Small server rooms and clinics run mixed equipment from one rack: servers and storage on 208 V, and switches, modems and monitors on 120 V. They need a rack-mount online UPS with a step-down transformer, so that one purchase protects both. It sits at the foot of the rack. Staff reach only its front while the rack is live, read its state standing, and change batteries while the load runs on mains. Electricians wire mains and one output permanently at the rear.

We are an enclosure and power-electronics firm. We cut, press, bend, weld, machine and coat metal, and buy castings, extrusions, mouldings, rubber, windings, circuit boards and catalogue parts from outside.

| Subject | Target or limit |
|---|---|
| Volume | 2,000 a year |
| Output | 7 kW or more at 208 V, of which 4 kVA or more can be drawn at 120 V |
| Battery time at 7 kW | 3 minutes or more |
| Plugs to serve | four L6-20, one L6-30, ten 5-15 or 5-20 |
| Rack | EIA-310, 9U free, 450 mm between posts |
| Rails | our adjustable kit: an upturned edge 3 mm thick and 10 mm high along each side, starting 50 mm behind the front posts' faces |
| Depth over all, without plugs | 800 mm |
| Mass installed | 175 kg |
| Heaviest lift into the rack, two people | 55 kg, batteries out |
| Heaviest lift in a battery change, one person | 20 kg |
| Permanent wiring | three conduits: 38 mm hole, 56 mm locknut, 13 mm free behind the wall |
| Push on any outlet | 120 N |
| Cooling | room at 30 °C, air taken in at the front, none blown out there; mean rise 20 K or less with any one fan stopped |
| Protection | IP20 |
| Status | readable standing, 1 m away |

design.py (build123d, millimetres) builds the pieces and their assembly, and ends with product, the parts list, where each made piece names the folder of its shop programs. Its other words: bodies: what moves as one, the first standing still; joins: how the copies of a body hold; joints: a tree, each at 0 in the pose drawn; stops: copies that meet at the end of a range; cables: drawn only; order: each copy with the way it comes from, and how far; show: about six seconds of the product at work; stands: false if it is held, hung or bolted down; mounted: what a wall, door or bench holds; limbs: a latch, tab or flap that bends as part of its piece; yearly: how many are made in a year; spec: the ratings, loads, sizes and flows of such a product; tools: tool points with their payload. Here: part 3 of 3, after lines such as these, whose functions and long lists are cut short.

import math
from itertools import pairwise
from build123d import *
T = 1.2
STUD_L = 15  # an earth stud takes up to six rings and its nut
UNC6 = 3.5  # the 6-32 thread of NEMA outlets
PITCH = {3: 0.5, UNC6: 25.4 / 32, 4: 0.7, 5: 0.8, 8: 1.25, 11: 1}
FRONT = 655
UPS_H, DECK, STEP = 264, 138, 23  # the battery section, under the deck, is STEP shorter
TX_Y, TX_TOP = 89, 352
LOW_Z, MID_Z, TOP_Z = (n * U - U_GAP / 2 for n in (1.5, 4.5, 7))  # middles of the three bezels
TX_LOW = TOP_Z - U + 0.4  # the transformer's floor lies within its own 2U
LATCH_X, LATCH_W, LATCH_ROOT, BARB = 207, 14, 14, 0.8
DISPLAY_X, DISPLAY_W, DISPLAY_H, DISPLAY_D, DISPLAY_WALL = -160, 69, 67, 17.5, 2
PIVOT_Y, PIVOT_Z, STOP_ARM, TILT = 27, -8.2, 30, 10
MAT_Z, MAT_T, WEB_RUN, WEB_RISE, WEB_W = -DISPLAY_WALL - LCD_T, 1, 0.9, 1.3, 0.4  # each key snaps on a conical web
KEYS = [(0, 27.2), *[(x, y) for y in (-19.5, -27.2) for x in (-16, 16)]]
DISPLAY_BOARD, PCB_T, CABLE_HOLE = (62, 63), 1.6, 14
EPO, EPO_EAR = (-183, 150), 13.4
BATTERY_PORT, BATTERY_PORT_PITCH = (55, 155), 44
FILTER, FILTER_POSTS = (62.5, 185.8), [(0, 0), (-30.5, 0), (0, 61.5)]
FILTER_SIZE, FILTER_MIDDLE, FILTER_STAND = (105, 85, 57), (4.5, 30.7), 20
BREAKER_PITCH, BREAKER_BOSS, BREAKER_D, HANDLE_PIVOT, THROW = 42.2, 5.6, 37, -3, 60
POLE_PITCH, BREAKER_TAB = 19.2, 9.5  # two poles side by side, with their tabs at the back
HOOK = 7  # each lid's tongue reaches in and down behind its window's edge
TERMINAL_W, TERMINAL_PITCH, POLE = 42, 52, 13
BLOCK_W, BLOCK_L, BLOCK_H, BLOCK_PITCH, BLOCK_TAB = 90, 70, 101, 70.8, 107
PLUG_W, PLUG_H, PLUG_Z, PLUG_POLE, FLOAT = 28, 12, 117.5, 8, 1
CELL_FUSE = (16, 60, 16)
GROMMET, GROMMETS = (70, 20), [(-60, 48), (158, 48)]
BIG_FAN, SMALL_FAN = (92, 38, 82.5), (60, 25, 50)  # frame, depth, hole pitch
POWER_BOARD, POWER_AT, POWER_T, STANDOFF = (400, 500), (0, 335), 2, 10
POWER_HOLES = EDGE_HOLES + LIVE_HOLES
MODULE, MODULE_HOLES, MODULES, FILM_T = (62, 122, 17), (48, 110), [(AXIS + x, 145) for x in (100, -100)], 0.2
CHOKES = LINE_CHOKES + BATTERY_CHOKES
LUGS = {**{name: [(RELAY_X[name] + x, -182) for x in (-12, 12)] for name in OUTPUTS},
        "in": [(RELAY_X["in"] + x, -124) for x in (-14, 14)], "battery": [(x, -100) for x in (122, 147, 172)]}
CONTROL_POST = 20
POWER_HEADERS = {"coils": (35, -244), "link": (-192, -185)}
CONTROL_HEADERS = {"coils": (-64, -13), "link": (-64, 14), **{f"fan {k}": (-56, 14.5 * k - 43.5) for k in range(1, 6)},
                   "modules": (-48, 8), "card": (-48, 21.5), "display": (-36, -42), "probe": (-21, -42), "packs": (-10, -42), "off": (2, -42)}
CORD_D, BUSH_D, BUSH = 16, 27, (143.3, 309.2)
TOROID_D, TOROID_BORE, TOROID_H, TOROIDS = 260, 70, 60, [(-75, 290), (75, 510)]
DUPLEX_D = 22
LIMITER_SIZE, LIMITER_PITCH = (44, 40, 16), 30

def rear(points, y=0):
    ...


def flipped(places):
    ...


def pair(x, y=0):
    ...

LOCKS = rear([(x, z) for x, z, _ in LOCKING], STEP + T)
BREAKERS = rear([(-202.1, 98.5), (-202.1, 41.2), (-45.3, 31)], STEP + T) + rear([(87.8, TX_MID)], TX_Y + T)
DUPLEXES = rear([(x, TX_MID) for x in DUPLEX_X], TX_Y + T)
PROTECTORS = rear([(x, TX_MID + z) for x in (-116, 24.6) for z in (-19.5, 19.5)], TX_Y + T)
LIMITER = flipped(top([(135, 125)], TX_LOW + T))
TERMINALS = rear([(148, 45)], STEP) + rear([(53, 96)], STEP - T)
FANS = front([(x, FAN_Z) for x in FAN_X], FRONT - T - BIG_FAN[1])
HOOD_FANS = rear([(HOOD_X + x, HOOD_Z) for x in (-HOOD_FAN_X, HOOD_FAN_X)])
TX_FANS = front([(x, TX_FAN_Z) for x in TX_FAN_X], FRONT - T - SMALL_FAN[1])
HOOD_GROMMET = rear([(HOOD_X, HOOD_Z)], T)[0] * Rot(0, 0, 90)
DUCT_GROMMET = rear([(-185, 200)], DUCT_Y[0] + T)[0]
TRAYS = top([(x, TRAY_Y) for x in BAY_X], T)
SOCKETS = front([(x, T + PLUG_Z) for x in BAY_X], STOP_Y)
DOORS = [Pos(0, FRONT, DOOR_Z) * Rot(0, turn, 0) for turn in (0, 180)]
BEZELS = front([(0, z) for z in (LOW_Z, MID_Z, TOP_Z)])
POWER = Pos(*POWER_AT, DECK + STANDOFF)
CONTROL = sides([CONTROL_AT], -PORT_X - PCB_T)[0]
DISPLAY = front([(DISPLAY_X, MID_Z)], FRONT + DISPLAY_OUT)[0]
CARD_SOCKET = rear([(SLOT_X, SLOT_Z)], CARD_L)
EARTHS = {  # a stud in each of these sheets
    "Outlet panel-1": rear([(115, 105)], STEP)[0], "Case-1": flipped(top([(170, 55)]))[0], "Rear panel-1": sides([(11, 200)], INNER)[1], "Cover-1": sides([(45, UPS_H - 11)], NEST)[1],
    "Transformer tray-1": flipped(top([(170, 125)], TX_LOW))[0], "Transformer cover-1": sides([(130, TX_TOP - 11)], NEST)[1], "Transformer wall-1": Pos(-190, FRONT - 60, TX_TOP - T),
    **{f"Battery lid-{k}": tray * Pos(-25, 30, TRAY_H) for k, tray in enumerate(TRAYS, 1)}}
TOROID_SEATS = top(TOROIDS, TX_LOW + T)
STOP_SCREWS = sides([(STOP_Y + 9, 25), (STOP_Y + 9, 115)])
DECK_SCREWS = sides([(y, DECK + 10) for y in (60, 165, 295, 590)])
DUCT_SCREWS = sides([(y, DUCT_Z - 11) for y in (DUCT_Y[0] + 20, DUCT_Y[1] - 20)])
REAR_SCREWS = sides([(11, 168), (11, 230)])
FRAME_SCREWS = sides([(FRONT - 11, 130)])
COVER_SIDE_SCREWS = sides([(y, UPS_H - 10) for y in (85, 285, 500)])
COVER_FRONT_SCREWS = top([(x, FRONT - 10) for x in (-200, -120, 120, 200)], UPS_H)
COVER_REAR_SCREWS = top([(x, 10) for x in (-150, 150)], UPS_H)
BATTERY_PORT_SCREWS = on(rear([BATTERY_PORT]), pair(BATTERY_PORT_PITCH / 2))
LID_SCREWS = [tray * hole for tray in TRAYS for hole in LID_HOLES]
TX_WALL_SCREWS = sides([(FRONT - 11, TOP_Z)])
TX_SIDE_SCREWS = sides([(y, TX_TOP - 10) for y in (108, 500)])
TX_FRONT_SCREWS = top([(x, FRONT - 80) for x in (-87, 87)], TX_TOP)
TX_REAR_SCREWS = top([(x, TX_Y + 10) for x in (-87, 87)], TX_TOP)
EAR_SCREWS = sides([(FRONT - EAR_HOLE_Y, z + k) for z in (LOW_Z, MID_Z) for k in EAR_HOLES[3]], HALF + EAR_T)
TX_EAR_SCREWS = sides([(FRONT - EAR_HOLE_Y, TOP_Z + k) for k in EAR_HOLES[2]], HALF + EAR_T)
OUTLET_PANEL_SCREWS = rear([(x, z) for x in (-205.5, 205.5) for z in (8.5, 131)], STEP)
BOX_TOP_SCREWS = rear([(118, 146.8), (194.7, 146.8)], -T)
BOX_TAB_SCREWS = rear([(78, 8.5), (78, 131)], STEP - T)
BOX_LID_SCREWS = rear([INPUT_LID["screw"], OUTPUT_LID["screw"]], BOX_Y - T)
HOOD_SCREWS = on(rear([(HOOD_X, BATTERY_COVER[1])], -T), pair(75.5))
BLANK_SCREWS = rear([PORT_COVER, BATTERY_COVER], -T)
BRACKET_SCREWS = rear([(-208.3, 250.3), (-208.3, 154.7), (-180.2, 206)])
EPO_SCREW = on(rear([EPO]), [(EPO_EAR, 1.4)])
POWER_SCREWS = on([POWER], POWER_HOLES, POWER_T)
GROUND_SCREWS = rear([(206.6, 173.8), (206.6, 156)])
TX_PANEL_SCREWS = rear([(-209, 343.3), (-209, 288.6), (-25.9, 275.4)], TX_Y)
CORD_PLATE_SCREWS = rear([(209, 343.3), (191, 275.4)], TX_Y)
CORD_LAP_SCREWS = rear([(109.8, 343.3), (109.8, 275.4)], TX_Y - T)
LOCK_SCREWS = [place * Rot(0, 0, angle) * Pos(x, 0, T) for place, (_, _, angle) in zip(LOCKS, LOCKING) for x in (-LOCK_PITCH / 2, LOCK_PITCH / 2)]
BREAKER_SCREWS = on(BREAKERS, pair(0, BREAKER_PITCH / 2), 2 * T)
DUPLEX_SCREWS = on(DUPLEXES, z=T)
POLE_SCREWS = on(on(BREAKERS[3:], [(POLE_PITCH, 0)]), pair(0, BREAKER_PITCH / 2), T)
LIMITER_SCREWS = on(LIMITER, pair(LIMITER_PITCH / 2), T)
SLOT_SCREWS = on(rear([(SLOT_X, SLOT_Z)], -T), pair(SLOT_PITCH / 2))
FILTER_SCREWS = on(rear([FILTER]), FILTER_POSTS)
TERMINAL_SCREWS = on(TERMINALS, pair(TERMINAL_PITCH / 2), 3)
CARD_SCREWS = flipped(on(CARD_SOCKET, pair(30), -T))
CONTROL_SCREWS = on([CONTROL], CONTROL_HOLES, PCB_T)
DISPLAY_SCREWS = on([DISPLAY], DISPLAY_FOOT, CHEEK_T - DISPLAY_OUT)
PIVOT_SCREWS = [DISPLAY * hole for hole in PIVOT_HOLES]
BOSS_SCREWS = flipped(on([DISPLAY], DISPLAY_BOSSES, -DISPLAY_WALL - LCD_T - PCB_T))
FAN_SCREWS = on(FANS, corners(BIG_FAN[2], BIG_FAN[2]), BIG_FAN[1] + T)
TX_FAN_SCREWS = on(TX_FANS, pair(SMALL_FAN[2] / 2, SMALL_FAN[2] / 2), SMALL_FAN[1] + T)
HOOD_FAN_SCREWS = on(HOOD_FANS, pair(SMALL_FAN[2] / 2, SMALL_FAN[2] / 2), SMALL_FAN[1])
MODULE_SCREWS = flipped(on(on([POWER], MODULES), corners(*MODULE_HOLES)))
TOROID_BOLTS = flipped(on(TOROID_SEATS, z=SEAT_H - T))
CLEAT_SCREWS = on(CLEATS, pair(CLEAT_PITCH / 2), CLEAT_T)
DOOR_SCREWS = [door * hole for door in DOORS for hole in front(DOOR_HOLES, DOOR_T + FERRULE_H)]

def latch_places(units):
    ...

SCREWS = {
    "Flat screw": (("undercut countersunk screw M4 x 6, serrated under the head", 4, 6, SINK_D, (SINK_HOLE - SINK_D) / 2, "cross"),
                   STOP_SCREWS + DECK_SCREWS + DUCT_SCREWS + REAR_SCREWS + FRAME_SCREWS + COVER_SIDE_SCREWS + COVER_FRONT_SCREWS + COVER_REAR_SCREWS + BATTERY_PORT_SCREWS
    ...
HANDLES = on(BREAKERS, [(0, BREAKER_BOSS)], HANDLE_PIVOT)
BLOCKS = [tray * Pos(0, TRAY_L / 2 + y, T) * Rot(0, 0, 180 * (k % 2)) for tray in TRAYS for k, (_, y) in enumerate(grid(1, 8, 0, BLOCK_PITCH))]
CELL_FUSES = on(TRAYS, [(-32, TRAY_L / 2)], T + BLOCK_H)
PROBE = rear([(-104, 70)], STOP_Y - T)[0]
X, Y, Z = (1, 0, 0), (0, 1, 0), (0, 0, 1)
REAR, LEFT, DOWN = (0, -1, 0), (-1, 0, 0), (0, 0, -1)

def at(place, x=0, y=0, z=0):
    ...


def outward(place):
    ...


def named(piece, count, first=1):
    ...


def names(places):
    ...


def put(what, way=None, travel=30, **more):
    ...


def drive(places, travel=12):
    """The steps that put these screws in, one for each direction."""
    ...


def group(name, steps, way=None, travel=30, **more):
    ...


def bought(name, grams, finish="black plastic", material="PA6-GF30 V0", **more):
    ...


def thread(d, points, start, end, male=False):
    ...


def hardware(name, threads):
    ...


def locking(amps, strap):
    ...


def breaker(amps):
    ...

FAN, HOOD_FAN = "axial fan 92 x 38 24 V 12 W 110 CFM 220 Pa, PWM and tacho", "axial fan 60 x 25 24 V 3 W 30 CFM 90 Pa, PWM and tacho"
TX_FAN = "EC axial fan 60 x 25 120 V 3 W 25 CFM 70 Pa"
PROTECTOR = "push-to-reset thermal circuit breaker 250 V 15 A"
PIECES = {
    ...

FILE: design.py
    "Outlet 30 A upright": locking(30, 90),
    "Duplex outlet": bought("duplex receptacle NEMA 5-20R 125 V 20 A", 60, threads=thread(UNC6, [(0, 0)], 0, -9)),
    **breaker(20),
    **breaker(30),
    "Protector": bought(PROTECTOR, 18, threads=thread(11, [(0, 0)], 0, 9, True)),
    "Protector button": bought(PROTECTOR, 1, "white plastic"),
    "Protector nut": hardware("panel nut M11 x 1", thread(11, [(0, 0)], 0, 2.5)),
    "Inrush limiter": bought("inrush current limiter 250 V 30 A", 70, threads=thread(4, pair(LIMITER_PITCH / 2), 0, -8)),
    "Cord bush": bought("snap-in strain relief bushing, hole 27, round cord 16", 9),
    "Cord plug": bought("locking mains plug NEMA L6-30P 250 V 30 A", 170),
    "Toroid": bought("toroidal transformer 2500 VA, 208 V to 120 V, loss 65 W, potted centre, with thermal cut-out", 17500, "#b8733a plastic", "silicon steel and copper"),
    "Toroid nut": hardware("serrated flange nut M8, DIN 6923", thread(8, [(0, 0)], 0, 8)),
    "Bolt insulator": bought("self-adhesive insulating disc 40 x 0.5", 1, material="PC V0"),  # a bolt that touched the cover would be a shorted turn
    "Earth stud": {"bought": f"STUD M5x{STUD_L}"},
    "Earth terminal": bought("crimp ring terminal M5, 10 mm2", 2, "tin", "copper"),
    "Earth nut": hardware("serrated flange nut M5, DIN 6923", thread(5, [(0, 0)], 0, 5)),
    "Terminal block": bought("feed-through terminal block, 3 poles, 600 V 65 A", 70),
    "Grommet": bought("oval rubber grommet 70 x 20", 5, "black rubber", "rubber"),

    "Hood grommet": bought("oval rubber grommet 20 x 8", 1, "black rubber", "rubber"),
    "Duct grommet": bought("rubber grommet, hole 20", 2, "black rubber", "rubber"),
    "Battery probe": bought("self-adhesive NTC temperature sensor 10k with sheathed lead", 3),
    "Card guide": bought("snap-in card guide 100 mm, for boards of 1.6", 3, material="PA6 V0"),
    "Mains filter": bought("mains EMI filter 250 V 60 A", 1100, "black paint", "steel", threads=thread(3, FILTER_POSTS, 0, -8)),
    "Battery port": bought("external battery connector, 3 poles, 600 V 50 A, with 2 signal contacts", 30, threads=thread(4, pair(BATTERY_PORT_PITCH / 2), 0, -8)),
    "Card socket": bought("card edge connector with ribbon cable", 10, threads=thread(3, pair(30), 0, -8)),
    "Emergency-off terminal": bought("pluggable terminal header, 4 poles, pitch 3.5", 5, "#6fc483 plastic", threads=thread(4, [(EPO_EAR, 1.4)], 0, -7)),
    "Clinch nut": {"bought": "CLINCH M4"},
    "Network jack": bought("shielded RJ45 jack with magnetics", 5, "nickel"),
    "Signal jack": bought("RJ45 jack", 3),
    "Console socket": bought("micro USB socket", 0.3, "nickel"),
    "USB A socket": bought("USB A socket, upright", 2, "nickel"),
    "USB B socket": bought("USB B socket", 3, "nickel"),
    "Reset switch": bought("right-angle tactile switch", 0.5, "grey plastic"),
    "Control standoff": {"bought": f"STANDOFF M3x{CONTROL_POST}"},
    "Power standoff": {"bought": f"STANDOFF M4x{STANDOFF}"},
    "Power module": bought("IGBT power module with isolated gate drivers and control socket, 1200 V 100 A, loss 250 W", 300, "white plastic"),
    "Thermal pad": bought("phase-change thermal pad 62 x 122 x 0.2, 5 W/mK", 4, "grey plastic", "silicone"),
    "Choke": bought("toroidal power choke 600 uH 30 A", 650, "copper", "copper on a powder core"),
    "Fan frame": bought(FAN, 130),
    "Fan rotor": bought(FAN, 70),
    "Hood fan frame": bought(HOOD_FAN, 45),
    "Hood fan rotor": bought(HOOD_FAN, 25),
    "Transformer fan frame": bought(TX_FAN, 55),
    "Transformer fan rotor": bought(TX_FAN, 25),
    "Battery foam": bought("self-adhesive EPDM foam strip 20 x 27", 30, "black rubber", "foam"),
    "Battery block": bought("sealed lead-acid battery 12 V 5 Ah", 1800, material="ABS V0"),
    "Battery fuse": bought("in-line holder with fuse 10 x 38, 32 A 600 V DC", 25),
    "Battery plug": bought("keyed blind-mate battery plug, 2 poles and leading earth, 600 V 50 A, snap-in", 14, "red plastic"),
    "Battery socket": bought("keyed blind-mate battery socket, 2 poles and leading earth, 600 V 50 A, snap-in, float 1", 16, "red plastic"),
    "Door ferrule": hardware(SCREWS["Door screw"][0][0], []),
    **{name: {"bought": s[0], "finish": "zinc steel"} if s[0].split()[0].isupper() else hardware(s[0], thread(s[1], [(0, 0)], min(s[4], 0), -s[2], True)) for name, (s, _) in SCREWS.items()},
}

HANDLE_NAMES = named("Breaker handle 20 A", 2) + named("Breaker handle 30 A", 2)
BREAKER_NAMES = named("Breaker 20 A", 2) + named("Breaker 30 A", 2)
LOCK_NAMES = named("Outlet 20 A level", 2) + named("Outlet 20 A upright", 2) + ["Outlet 30 A slanted-1", "Outlet 30 A upright-1"]
PORT_NAMES = ["Network jack-1", "Signal jack-1", "Signal jack-2", "Console socket-1", "USB A socket-1", "USB B socket-1", "Reset switch-1"]
ROTORS = list(zip(named("Fan rotor", 3) + named("Hood fan rotor", 2) + named("Transformer fan rotor", 2), FANS + HOOD_FANS + TX_FANS))


def bond(sheet):
    """The stud, ring and nut that earth this sheet."""
    return [f"Earth {part}-{list(EARTHS).index(sheet) + 1}" for part in ("stud", "terminal", "nut")]


def bond_steps(sheet):
    way = outward(EARTHS[sheet])
    return [put(name, [s * v + 0.0 for v in way], 15) for name, s in zip(bond(sheet), (1, -1, -1))]


def module_copies(k):
    return [f"Battery {part}-{k}" for part in ("tray", "lid", "plug", "fuse", "foam")] + bond(f"Battery lid-{k}") + named("Battery block", 8, 8 * k - 7) + names(LID_SCREWS[4 * k - 4:4 * k])


def module_steps(k):
    return group(f"module {k}", [put(f"Battery tray-{k}"), put(named("Battery block", 8, 8 * k - 7), Z, 130), put(f"Battery fuse-{k}", Z), put(f"Battery plug-{k}", REAR),
                                 *group(f"lid {k}", [put(f"Battery lid-{k}"), *bond_steps(f"Battery lid-{k}"), put(f"Battery foam-{k}", DOWN, 60)], Z, 60),
                                 *drive(LID_SCREWS[4 * k - 4:4 * k])], Y, 600)


def breaker_steps(breakers, guards, up):
    """Each passes along the slanted handle."""
    y, z = 25 * math.cos(math.radians(THROW / 2)), 25 * math.sin(math.radians(THROW / 2)) * up
    return [put(breakers, path=[[0, 3.4, 0], [0, y, -z]]), put(guards, path=[[0, -2.2, 0], [0, -y, z]])]


BODIES = {
    "frame": ["Case-1"],
    "display": ["Display housing-1", "Status lens-1", "Keypad-1", *named("Key pill", len(KEYS)), "Display board-1", "LCD-1", *names(BOSS_SCREWS)],
    "bezel": ["Battery bezel-1"],
    **{f"handle {k}": [name] for k, name in enumerate(HANDLE_NAMES, 1)},
    **{f"button {k}": [f"Protector button-{k}"] for k in range(1, 5)},
    **{f"rotor {k}": [name] for k, (name, _) in enumerate(ROTORS, 1)},
    **{f"door {k}": [f"Battery door-{k}", *named("Door ferrule", 2, 2 * k - 1)] for k in (1, 2)},
    **{f"door screw {k}": [f"Door screw-{k}"] for k in range(1, 5)},
    **{f"module {k}": module_copies(k) for k in range(1, 5)},
}


def joint(name, kind, body, place, axis, travel=None, **more):
    return {"name": name, "type": kind, "on": "frame", "moves": body, "at": at(place), "axis": axis, **({"range": travel} if travel else {}), **more}


# A battery change, step by step: latches in, bezel off, screws undone, doors off.
LATCH_BEND, UNDONE = 3.5, 1620
UNLATCHED = {f"latch {k}": LATCH_BEND for k in range(1, 5)}
BEZEL_OFF = {**UNLATCHED, "bezel": 670}
UNSCREWED = {**BEZEL_OFF, **{f"door screw {k}": UNDONE for k in range(1, 5)}}
DOORS_OFF = {**UNSCREWED, "door 1": 620, "door 2": 620}
JOINTS = [
    joint("tilt", "hinge", "display", PIVOT_SCREWS[0], X, [0, TILT], holds_by=["Friction washer-3", "Display housing-1"]),  # set by hand with its bezel off
    *[joint(f"breaker {k}", "hinge", f"handle {k}", place, X, [0, THROW] if k < 4 else [-THROW, 0], holds_by=[BREAKER_NAMES[k - 1], HANDLE_NAMES[k - 1]]) for k, place in enumerate(HANDLES, 1)],
    *[joint(f"reset {k}", "slide", f"button {k}", place, Y, [0, 3], holds_by=[f"Protector-{k}", f"Protector button-{k}"]) for k, place in enumerate(PROTECTORS, 1)],
    *[joint(f"fan {k}", "hinge", f"rotor {k}", place, Y) for k, (_, place) in enumerate(ROTORS, 1)],
    joint("bezel", "slide", "bezel", BEZELS[0], Y, [0, BEZEL_OFF["bezel"]], comes_out=True, after=UNLATCHED, holds_by=["Battery bezel-1", "Front frame-1"]),
    *[joint(f"door {k}", "slide", f"door {k}", place, Y, [0, DOORS_OFF["door 1"]], comes_out=True, after=UNSCREWED) for k, place in enumerate(DOORS, 1)],
    *[joint(f"door screw {k}", "screw", f"door screw {k}", place, Y, [0, UNDONE], pitch=PITCH[4], comes_out=True, after=BEZEL_OFF) for k, place in enumerate(DOOR_SCREWS, 1)],
    *[joint(f"module {k}", "slide", f"module {k}", place, Y, [0, 590], comes_out=True, after=DOORS_OFF) for k, place in enumerate(TRAYS, 1)],
]


def latch_limb(k, place):
    ends = at(place, -3.2, -8, -6), at(place, 1, 8, LATCH_ROOT - 0.5)
    root = BEZELS[0] * place * Pos(-1.5, 0, LATCH_ROOT)
    return {"name": f"latch {k}", "of": "Battery bezel-1", "box": [list(map(pick, *ends)) for pick in (min, max)],
            "at": at(root), "axis": list(Plane(root).y_dir), "range": [0, LATCH_BEND]}


JOINS = [
    *[[name, sheet, "weld"] for name in named("Divider", 6) for sheet in ("Case-1", "Deck-1", "Battery stop-1")],  # TIG: plugs at the tabs, stitches at the stop
    *[[name, "Front frame-1", "weld"] for name in ("Divider-1", "Divider-4")],  # TIG stitches behind the doors' post
    ["Card cage-1", "Rear panel-1", "weld"],  # spots
    *[[name, "Keypad-1", "glue"] for name in named("Key pill", len(KEYS))],  # bonded as the keypad cures
    *[[name, "Transformer cover-1", "glue"] for name in named("Bolt insulator", 2)],
    *[[f"Battery foam-{k}", f"Battery lid-{k}", "glue"] for k in range(1, 5)],
    *[[f"Thermal pad-{k}", f"Heat sink-{k}", "glue"] for k in (1, 2)],
    ["Battery probe-1", "Battery stop-1", "glue"],
    ["Port overlay-1", "Rear panel-1", "glue"],
    ["Status lens-1", "Display housing-1", "glue"],
    ["LCD-1", "Display board-1", "solder"],
    ["Display bezel-1", "Front frame-1", "snap"],  # both pull off like the battery bezel
    ["Transformer bezel-1", "Transformer wall-1", "snap"],
    ["Cord bush-1", "Cord plate-1", "snap"],
    ["Display grommet-1", "Front frame-1", "snap"],
    ["Hood grommet-1", "Rear panel-1", "snap"],
    ["Duct grommet-1", "Air duct-1", "snap"],
    *[[name, "Card cage-1", "snap"] for name in named("Card guide", 2)],
    # Self-clinching parts: the sheet flows into a groove round each shank, which is drawn plain
    ["Clinch nut-1", "Rear panel-1", "press"],
    *[[bond(sheet)[0], sheet, "press"] for sheet in EARTHS],
    *[[name, "Deck-1", "press"] for name in named("Power standoff", len(POWER_HOLES))],
    *[[name, "Control bracket-1", "press"] for name in named("Control standoff", 4)],
    *[[f"Door ferrule-{k}", f"Battery door-{(k + 1) // 2}", "press"] for k in range(1, 5)],
    *[[name, "Deck-1", "snap"] for name in named("Grommet", 2)],
    *[[name, "Control board-1", "solder"] for name in PORT_NAMES],
    *[[name, "Power board-1", "solder"] for name in named("Choke", len(CHOKES)) + named("Power module", 2)],
    *[[name, "Power board-1", "glue"] for name in named("Choke", len(CHOKES))],
    *[[f"Battery socket-{k}", "Battery stop-1", "snap"] for k in range(1, 5)],
    *[[f"Battery plug-{k}", f"Battery tray-{k}", "snap"] for k in range(1, 5)],
    *[[f"Battery block-{k + 1}", f"Battery tray-{k // 8 + 1}", "glue"] for k in range(32)],  # double-sided tape
    *[[f"Battery fuse-{k}", f"Battery block-{8 * k - 4}", "glue"] for k in range(1, 5)],  # the same tape
]

ORDER = [
    put("Case-1"), bond_steps("Case-1")[0], put("Battery stop-1", Z, 270), put(named("Divider", 6), Z, 270),
    *group("deck", [put("Deck-1"), put(named("Power standoff", len(POWER_HOLES)), DOWN)], Z, 140), put("Front frame-1", Y, 60),
    # the weldment is coated here
    *drive(STOP_SCREWS + DECK_SCREWS + FRAME_SCREWS), put(named("Battery socket", 4), Y, 600), put(named("Grommet", 2), Z, 130),
    *[put(name, path=[[0, 0, 15], [0, -70, 0]]) for name in bond("Case-1")[1:]], put("Battery probe-1", REAR, 80),
    *group("converter", [put("Power board-1"), put(named("Power module", 2) + named("Choke", len(CHOKES)), Z), put(named("Thermal pad", 2), Z), put(named("Heat sink", 2), Z),
                         *drive(MODULE_SCREWS, 35)], Z, 130), *drive(POWER_SCREWS, 120),
    *group("duct", [put("Air duct-1"), put("Duct grommet-1", REAR)], Z, 120), *drive(DUCT_SCREWS),
    put(named("Fan frame", 3) + named("Fan rotor", 3), path=[[0, -20, 0], [0, 0, 120]]), *drive(FAN_SCREWS, 15),
    {"group": "display", "steps": [put("Display housing-1"), put("Status lens-1", X), *group("keys", [put("Keypad-1"), put(named("Key pill", len(KEYS)), REAR)], REAR),
                                   *group("display board", [put("Display board-1"), put("LCD-1", Y)], REAR, 30), *drive(BOSS_SCREWS)]},
    put("Display bracket-1", Y), *drive(DISPLAY_SCREWS), put("Display grommet-1", Y), put("@display", Y), put(named("Friction washer", 3), Y), *drive(PIVOT_SCREWS, 6),
    *group("outlets", [put("Outlet panel-1"), *bond_steps("Outlet panel-1"), put(LOCK_NAMES, Y), *drive(LOCK_SCREWS),
                       *breaker_steps(BREAKER_NAMES[:3] + HANDLE_NAMES[:3], named("Breaker guard", 3), 1), *drive(BREAKER_SCREWS[:6]),
                       put("Box liner-1", REAR), put(named("Terminal block", 2), REAR), *drive(TERMINAL_SCREWS)], REAR, 70), *drive(OUTLET_PANEL_SCREWS),
    *group("rear", [put("Rear panel-1"), put("Card cage-1", Y), put("Clinch nut-1", Y), put("Card socket-1", Z), *drive(CARD_SCREWS),
                    put("Card guide-1", X, 10), put("Card guide-2", LEFT, 10), put("Hood grommet-1", REAR), *bond_steps("Rear panel-1"),
                    *group("control", [put("Control bracket-1"), put(named("Control standoff", 4), X),
                                       *group("control board", [put("Control board-1"), put(PORT_NAMES[:2], LEFT), put(PORT_NAMES[2:], LEFT)], path=[[0, 6, 0], [-50, 0, 0]]), *drive(CONTROL_SCREWS)], Y, 30),
                    put(["Mains filter-1", "Battery port-1", "Emergency-off terminal-1"], Y), put("Port overlay-1", REAR),
                    *drive(BRACKET_SCREWS + FILTER_SCREWS + BATTERY_PORT_SCREWS + EPO_SCREW + GROUND_SCREWS),
                    put(named("Hood fan frame", 2) + named("Hood fan rotor", 2), REAR), *drive(HOOD_FAN_SCREWS, 35)], REAR, 160), *drive(REAR_SCREWS),
    put(["Hood-1", "Slot cover-1", "Port cover-1", "Battery port cover-1", "Wiring box-1"], REAR, 80), *drive(HOOD_SCREWS + SLOT_SCREWS + BLANK_SCREWS + BOX_TOP_SCREWS + BOX_TAB_SCREWS),
    put(["Input lid-1", "Output lid-1"], path=[[0, -HOOK - 1, HOOK + 1], [0, -20, 0]]), *drive(BOX_LID_SCREWS),
    *group("cover", [put("Cover-1"), *bond_steps("Cover-1")], Z), *drive(COVER_SIDE_SCREWS + COVER_FRONT_SCREWS + COVER_REAR_SCREWS),
    put(named("UPS ear", 4), Y, 50), *drive(EAR_SCREWS), put("Rail cleat-1", LEFT), put("Rail cleat-3", X), *drive(CLEAT_SCREWS[:2] + CLEAT_SCREWS[4:6], 15),
    *[step for k in range(1, 5) for step in module_steps(k)],
    *[step for k in (1, 2) for step in group(f"door {k}", [put(f"Battery door-{k}"), put(named("Door ferrule", 2, 2 * k - 1) + named("Door screw", 2, 2 * k - 1), Y)], Y, 30)],
    put(["Battery bezel-1", "Display bezel-1"], Y),

    *group("transformer", [
        put("Transformer tray-1"), *bond_steps("Transformer tray-1"), put("Inrush limiter-1", Z, 90), *drive(LIMITER_SCREWS),
        put("Toroid plate-1", Z, 90), put(named("Toroid pad", 2), Z, 90), put(named("Toroid", 2), Z, 90), put(named("Toroid pad", 2, 3), Z), put(named("Clamp disc", 2), Z), *drive(TOROID_BOLTS, 90), put(named("Toroid nut", 2), Z),
        *group("wall", [put("Transformer wall-1"), *bond_steps("Transformer wall-1"), put(named("Transformer fan frame", 2) + named("Transformer fan rotor", 2), REAR, 100),
                        *drive(TX_FAN_SCREWS, 15)], Y, 100), *drive(TX_WALL_SCREWS),
        *group("sockets", [put("Transformer panel-1"), put(named("Duplex outlet", 6), Y), *drive(DUPLEX_SCREWS),
                           put(named("Protector", 4) + named("Protector button", 4), Y), put(named("Protector nut", 4), REAR),
                           *breaker_steps([BREAKER_NAMES[3], HANDLE_NAMES[3]], "Input guard-1", -1), *drive(BREAKER_SCREWS[6:] + POLE_SCREWS)], REAR, 60), *drive(TX_PANEL_SCREWS),
        put("Cord plate-1", REAR), put("Cord bush-1", REAR), *drive(CORD_PLATE_SCREWS + CORD_LAP_SCREWS),
        *group("transformer cover", [put("Transformer cover-1"), *bond_steps("Transformer cover-1"), put(named("Bolt insulator", 2), DOWN)], Z), *drive(TX_SIDE_SCREWS + TX_FRONT_SCREWS + TX_REAR_SCREWS),
        put(named("Transformer ear", 2), Y, 50), *drive(TX_EAR_SCREWS), put("Rail cleat-2", LEFT), put("Rail cleat-4", X), *drive(CLEAT_SCREWS[2:4] + CLEAT_SCREWS[6:], 15),
        put("Transformer bezel-1", Y)], Y, 700),
    put("Cord plug-1", Z),
]


def wire(colour, d, *points, body="frame"):
    ways = [list((Vector(b) - Vector(a)).normalized()) for a, b in zip(points[:1] + points, points[1:] + points[-1:])]
    return {"d": d, "finish": colour + " plastic", "through": [[body, list(p), way] for p, way in zip(points, ways)]}


def loop(colour, d, a, b, rise, body="frame"):
    """A lead between two terminals that bows out by rise."""
    return wire(colour, d, a, *[list(Vector(p) * 0.85 + Vector(q) * 0.15 + Vector(rise)) for p, q in ((a, b), (b, a))], b, body=body)


def lug(name, k, x=None):
    """Over the relays, and down onto a terminal of the power board; x is where it comes from."""
    a, b = LUGS[name][k]
    return [(a if x is None else x, 94, OVER_RELAYS), *[at(POWER, a, b + y, POWER_T + z) for y, z in ((-10, 46), (0, 20), (0, 0))]]


def riser(x):
    """Up through a grommet."""
    return [(x, GROMMETS[0][1], DECK + z) for z in (-6, 6, 22)]


def pole(terminal, k):
    return [at(TERMINALS[terminal], k * POLE, 0, z) for z in (-12, -22)]


def lock_pin(k, side):
    """-1 and 1 are the two lines, 0 is earth."""
    return at(LOCKS[k], 9 * side, -6 if side else -14, -28)


def breaker_pin(k, line, end):
    """end 1 takes the supply, -1 the load."""
    return at(BREAKERS[k], POLE_PITCH * line, 15 * end, 2 - BREAKER_D - BREAKER_TAB)


def socket_pin(k, side):
    """1 is plus, -1 minus, 0 earth."""
    return at(SOCKETS[k], -PLUG_POLE * side, 0, -15)


def block_tab(k, side):
    return at(BLOCKS[k], 32 * side, 22, BLOCK_TAB - 1)


def winding(k, angle, z):
    return at(TOROID_SEATS[k] * Rot(0, 0, angle), TOROID_D / 2, 0, z)


def duplex_pin(k, side):
    """-1 is live, 1 neutral, 0 earth."""
    return at(DUPLEXES[k], 9 * side, 12 * side or 28, -DUPLEX_D)


def protector_pin(k, end):
    return at(PROTECTORS[k], 0, 8 * end, -28)


def filter_pin(x, y, z):
    """On the filter's case, from its middle, in halves of its size."""
    w, h, depth = FILTER_SIZE
    return at(rear([FILTER], T + FILTER_STAND + depth / 2)[0], FILTER_MIDDLE[0] + x * w / 2, FILTER_MIDDLE[1] + y * h / 2, z * depth / 2)


def earth(sheet):
    return [at(flipped([EARTHS[sheet]])[0], x, 0, T + 3) for x in (32, 22)]


def header(name):
    return [at(CONTROL, *CONTROL_HEADERS[name], PCB_T + z) for z in (14, 0)]


def along_wall(name, k):
    """Through the duct's grommet and along the left wall to the control board."""
    return [*[at(DUCT_GROMMET * Rot(0, 0, 72 * k), 4, 0, z) for z in (-20, 20)], (-204, 160, header(name)[0][2]), *header(name)]


def module_socket(k, x):
    return at(POWER, MODULES[k][0] + x, MODULES[k][1] + MODULE[1] / 2, POWER_T + 9)


def cord_core(x, z):
    return BUSH[0] + x, TX_Y + 16, BUSH[1] + z


LINES = (("black", 0), ("white", 1))
BEHIND, ABOVE, OVER_RELAYS = (0, 10, 0), (0, 0, 4), DECK + STANDOFF + POWER_T + 46
LID_SLACK = [(4, 28, 115), (15, 50, 114), (32, 56, 117), (42, 44, 122), (33, 29, 123)]  # a module's earth lead lets its lid lift off
PANEL_EARTH, TX_EARTH = earth("Outlet panel-1"), earth("Transformer tray-1")
NEUTRALS = winding(0, -85, 53), winding(1, -80, 54)
CABLES = [
    # mains in, through the filter to the power board
    wire("black", 6, *pole(0, 1), *riser(168), (150, 55, 222), filter_pin(1, 0.4, -0.2)),
    wire("white", 6, *pole(0, 0), *riser(160), (142, 42, 200), filter_pin(1, -0.2, 0.3)),
    *[wire(colour, 6, filter_pin(0.2 + 0.5 * k, 0, -1), *lug("in", k, 90 + 25 * k)) for colour, k in LINES],
    # earth: from the input to the outlet panel's stud, and on to the case, the rear panel, the cover, the battery sockets and the outlets
    wire("green", 6, *pole(0, -1), *PANEL_EARTH),
    wire("green", 6, *pole(1, 1), (130, 42, 92), *PANEL_EARTH),
    wire("green", 6, *PANEL_EARTH[::-1], (200, 40, 80), (208, 52, 25), *earth("Case-1")),
    wire("green", 6, *PANEL_EARTH[::-1], (170, 40, 118), *riser(180), (190, 58, 190), *earth("Rear panel-1")),
    wire("green", 4, *earth("Rear panel-1")[::-1], (200, 100, 225), *earth("Cover-1")),
    wire("green", 4, *PANEL_EARTH[::-1], (189, 32, 104), (184, 56, 79), (155, 59, 78), (144, 56, 99), socket_pin(0, 0)),  # with slack to wire the panel while it is off
    *[loop("green", 4, socket_pin(k, 0), socket_pin(k + 1, 0), (0, -6, -6)) for k in range(3)],
    wire("green", 5, lock_pin(5, 0), (12, 62, 24), (60, 62, 30), (165, 52, 80), *PANEL_EARTH),
    *[loop("green", 4, lock_pin(a, 0), lock_pin(b, 0), BEHIND) for a, b in ((5, 4), (4, 1), (1, 0), (1, 3), (3, 2))],
    # outputs, both lines of each: hardwired, and three groups through their breakers
    *[wire(colour, 6, *pole(1, k - 1), (10, 48 + 8 * k, 106), (-25, 58, 122), *riser(7 * k - 40), *lug("out", k)) for colour, k in LINES],
    *[wire(colour, d, breaker_pin(n, k, 1), (x + 6 * k, 70, z), (riser_x + 6 * k - 20, 60, 108), *riser(riser_x + 6 * k), *lug(f"group {n + 1}", k))
      for n, (d, x, z, riser_x) in enumerate(((4, -176, 102, -80), (4, -170, 72, -68), (5, -50, 70, -56))) for colour, k in LINES],
    *[loop(colour, d, breaker_pin(n, k, -1), lock_pin(first, 2 * k - 1), (4, 3, 0)) for d, n, first in ((4, 0, 0), (4, 1, 2), (5, 2, 5)) for colour, k in LINES],
    *[loop(colour, d, lock_pin(n, 2 * k - 1), lock_pin(n + 1, 2 * k - 1), BEHIND) for d, n in ((4, 0), (4, 2), (5, 4)) for colour, k in LINES],
    # battery: four modules in series, each with its fuse and its earth, tapped in the middle; the port for outside packs lies parallel
    *[loop("red", 4, block_tab(k, 1), block_tab(k + 1, -1), ABOVE, f"module {k // 8 + 1}") for k in range(32) if k % 8 not in (3, 7)],
    *[wire("red", 4, block_tab(8 * k + n, -end), at(fuse, 0, end * CELL_FUSE[1] / 2, 8), body=f"module {k + 1}") for k, fuse in enumerate(CELL_FUSES) for n, end in ((3, -1), (4, 1))],
    *[wire(colour, 4, block_tab(8 * k + end, side), *[at(tray, *p) for p in way], at(tray, PLUG_POLE * side, 12, PLUG_Z), body=f"module {k + 1}") for k, tray in enumerate(TRAYS)
      for colour, end, side, way in (("black", 0, -1, [(-12, 30, 113)]), ("red", 7, 1, [(-16, 490, 112), (-16, 280, 112), (-16, 60, 112), (6, 32, 110)]))],
    *[wire("green", 4, at(tray, 0, 12, PLUG_Z), *[at(tray, *p) for p in LID_SLACK], *earth(f"Battery lid-{k}"), body=f"module {k}") for k, tray in enumerate(TRAYS, 1)],
    *[loop("red", 4, socket_pin(k, -1), socket_pin(k + 1, 1), (0, -6, 5)) for k in range(3)],
    wire("red", 4, socket_pin(0, 1), (156, 54, 122), *riser(150), *lug("battery", 2)),
    wire("white", 4, socket_pin(1, -1), (55, 52, 124), (125, 48, 126), *riser(142), *lug("battery", 1)),
    wire("black", 4, socket_pin(3, -1), (-150, 56, 128), (-60, 60, 129), (40, 56, 129), (118, 54, 130), *riser(134), *lug("battery", 0, 130)),
    *[wire(colour, 4, at(rear([BATTERY_PORT], T)[0], 7 * k - 7, 0, -22), (48 + 7 * k, 45, 160), (55 + 7 * k, 80, 166), *lug("battery", k, 62 + 7 * k)) for k, colour in enumerate(("black", "white", "red"))],
    # signals and fans, in sheathed cables
    wire("grey", 5, *[at(POWER, *POWER_HEADERS["link"], POWER_T + z) for z in (0, 14)], (-205, 150, 200), *header("link")),
    wire("grey", 5, *[at(POWER, *POWER_HEADERS["coils"], POWER_T + z) for z in (0, 14)], (-20, 84, 170), (-140, 86, 172), (-158, 90, 196), (-162, 150, 198), (-203, 152, 190), *header("coils")),
    wire("grey", 3, at(rear([EPO], T)[0], 0, 0, -7), (-195, 25, 149), (-204, 60, 160), *header("off")),
    wire("grey", 3, at(rear([BATTERY_PORT], T)[0], -13, 0, -22), (20, 28, 146), (-160, 30, 146), (-204, 70, 153), *header("packs")),
    wire("grey", 3, at(PROBE, 0, 10, 2), (-100, 64, 110), *riser(-87), (-130, 60, 150), (-195, 76, 147), (-206, 85, 155), *header("probe")),
    wire("grey", 4, at(CARD_SOCKET[0]), at(CARD_SOCKET[0], z=-15), (-160, 152, 240), (-203, 152, 235), *header("card")),
    {"d": 5, "finish": "grey plastic", "through": [["display", at(DISPLAY, z=MAT_Z - PCB_T), REAR], *wire("grey", 5, (DISPLAY_X, FRONT - 10, MID_Z), *along_wall("display", 0))["through"]]},
    loop("grey", 3, module_socket(0, -10), module_socket(1, 10), (0, 50, 0)),
    wire("grey", 3, module_socket(1, -10), (-90, 560, 160), (-150, 520, 175), *along_wall("modules", 1)),
    *[wire("black", 3, *[at(place, 0, 2 - BIG_FAN[0] / 2, z) for z in (0, -8)], (-120, 610 - 4 * k, 156), (-170, 540, 180), *along_wall(f"fan {k}", k + 1)) for k, place in enumerate(FANS, 1)],
    *[wire("black", 3, at(place, -s * SMALL_FAN[0] / 2, 4 * s, 18), *[at(HOOD_GROMMET, 4 * s, 0, z) for z in (10, -10)], (-110, 30, 205 + 2 * s), (-150, 100, 205), (-165, 152, 210), (-203, 152, 220), *header(f"fan {k}"))
      for k, s, place in zip((4, 5), (-1, 1), HOOD_FANS)],
    # transformer: cord, breaker, limiter, two primaries; the secondaries lie parallel, feed four protectors and the fans, and have their neutral earthed
    {"d": CORD_D, "finish": "black rubber", "through": [["frame", cord_core(0, 0), REAR], ["frame", [BUSH[0], TX_Y - 14, BUSH[1]], REAR], ["frame", [200, 32, 296], X],
                                                        ["frame", [260, 30, 293], X], ["frame", [340, 30, 150], DOWN], ["frame", [400, 30, 24], X]]},
    *[wire(colour, 4, cord_core(4 - 8 * k, 3), (138 - 6 * k, 135, 322), (115, 150 - 6 * k, 328), breaker_pin(3, k, 1)) for colour, k in LINES],
    wire("black", 4, breaker_pin(3, 0, -1), (105, 143, 302), (122, 138, 295), at(LIMITER[0], -10, 0, -LIMITER_SIZE[2])),
    *[wire("black", 4, at(LIMITER[0], 10, 0, -LIMITER_SIZE[2]), (140, 150, 305), (120, 190, 315), winding(k, angle, 50)) for k, angle in ((0, -30), (1, -70))],
    *[wire("white", 4, breaker_pin(3, 1, -1), (110, 170, 302), winding(k, angle, 35)) for k, angle in ((0, -30), (1, -70))],
    wire("green", 4, cord_core(0, -4), (170, 118, 295), (205, 118, 280), *TX_EARTH),
    wire("green", 4, *TX_EARTH[::-1], (204, 165, 320), *earth("Transformer cover-1")),
    wire("green", 4, *earth("Transformer cover-1")[::-1], (190, 300, 342), (-20, 440, 342), *earth("Transformer wall-1")),
    *[wire("black", 4, winding(0, -110, z), protector_pin(k, -1)) for k, z in ((0, 35), (1, 50))],
    *[wire("black", 4, winding(1, -80, z), (85, 230, TX_LOW + z), (26, 158, TX_LOW + z), protector_pin(k, -1)) for k, z in ((2, 35), (3, 50))],
    *[wire(colour, 1.5, winding(1, angle, 30 + 10 * k), at(place, 8 * k - 4, SMALL_FAN[0] / 2 - 1, -12), at(place, 8 * k - 4, SMALL_FAN[0] / 2 - 1, 0)) for place, angle in zip(TX_FANS, (150, 45)) for colour, k in LINES],
    loop("black", 4, protector_pin(1, -1), protector_pin(3, -1), (0, 22, 0)),
    *[loop("black", 3, protector_pin(k, 1), duplex_pin(first, -1), (0, 12, 0)) for k, first in enumerate((1, 2, 4, 5))],
    *[loop("black", 3, duplex_pin(k, -1), duplex_pin(k + 1, -1), BEHIND) for k in (0, 2)],
    # the secondaries' neutrals are joined, and each protector's outlets have a neutral of their own
    wire("white", 4, NEUTRALS[0], (-20, 150, 322), (68, 230, 322), NEUTRALS[1]),
    *[wire("white", 4, NEUTRALS[n], *way, duplex_pin(k, 1))
      for n, k, way in ((0, 1, [(-95, 150, 330), (-130, 140, 330)]), (0, 3, []), (1, 4, [(78, 230, 330), (12, 145, 330)]), (1, 5, [(85, 230, 325)]))],
    *[loop(colour, 4, duplex_pin(k, pin), duplex_pin(k + 1, pin), (0, 14, 0)) for colour, pin, firsts in (("white", 1, (0, 2)), ("green", 0, range(5))) for k in firsts],
    *[wire("green", 4, duplex_pin(5, pin), (72, 146, z), (125, 150, z), (195, 138, 295), *TX_EARTH) for pin, z in ((0, 341), (1, 335))],
]

product = {
    "name": "Rack-mount 8 kVA online UPS with step-down transformer",
    "yearly": 2000,
    "pieces": PIECES,
    "bodies": BODIES,
    "joins": JOINS,
    "joints": JOINTS,
    "stops": [{"joint": "tilt", "at": angle, "between": ["Display housing-1", stop]} for angle, stop in ((0, "Display bracket-1"), (TILT, "Pivot screw-3"))],
    "limbs": [latch_limb(k, place) for k, place in enumerate(latch_places(3), 1)],
    "stands": False,
    "mounted": named("UPS ear", 4) + named("Transformer ear", 2),
    "cables": CABLES,
    "order": ORDER,
    "show": [{"move": {"breaker 4": -THROW}, "seconds": 0.7}, {"light": True, "seconds": 0.5},
             {"move": {"tilt": TILT, **{f"fan {k}": 1080 for k in range(1, len(ROTORS) + 1)}}, "seconds": 2, "steady": True},
             {"move": UNLATCHED, "seconds": 0.2}, {"move": BEZEL_OFF, "seconds": 0.8}, {"move": UNSCREWED, "seconds": 0.5}, {"move": DOORS_OFF, "seconds": 0.8},
             {"move": {"module 2": 320}, "seconds": 1.2}],
    "spec": {"size": [None, 715, 352], "grams": 155000, "volts": 208, "watts": 8000, "ip": 20,
             "mates": [["UPS ear-1", "rack 19 8U"], ["Network jack-1", "RJ45 jack"], ["Fan frame-1", "fan 92"]],
             # the battery bezel is pulled off first, and the door is lifted away
             "swap": {"pull": Y, "grip": "Battery tray-1", "release": "door 1", "tools": True, "undo": named("Door screw", 2)},
             "air": {"in": Y, "watts": 690, "rise": 15}},  # 560 W in the UPS, 130 W in the transformer
}
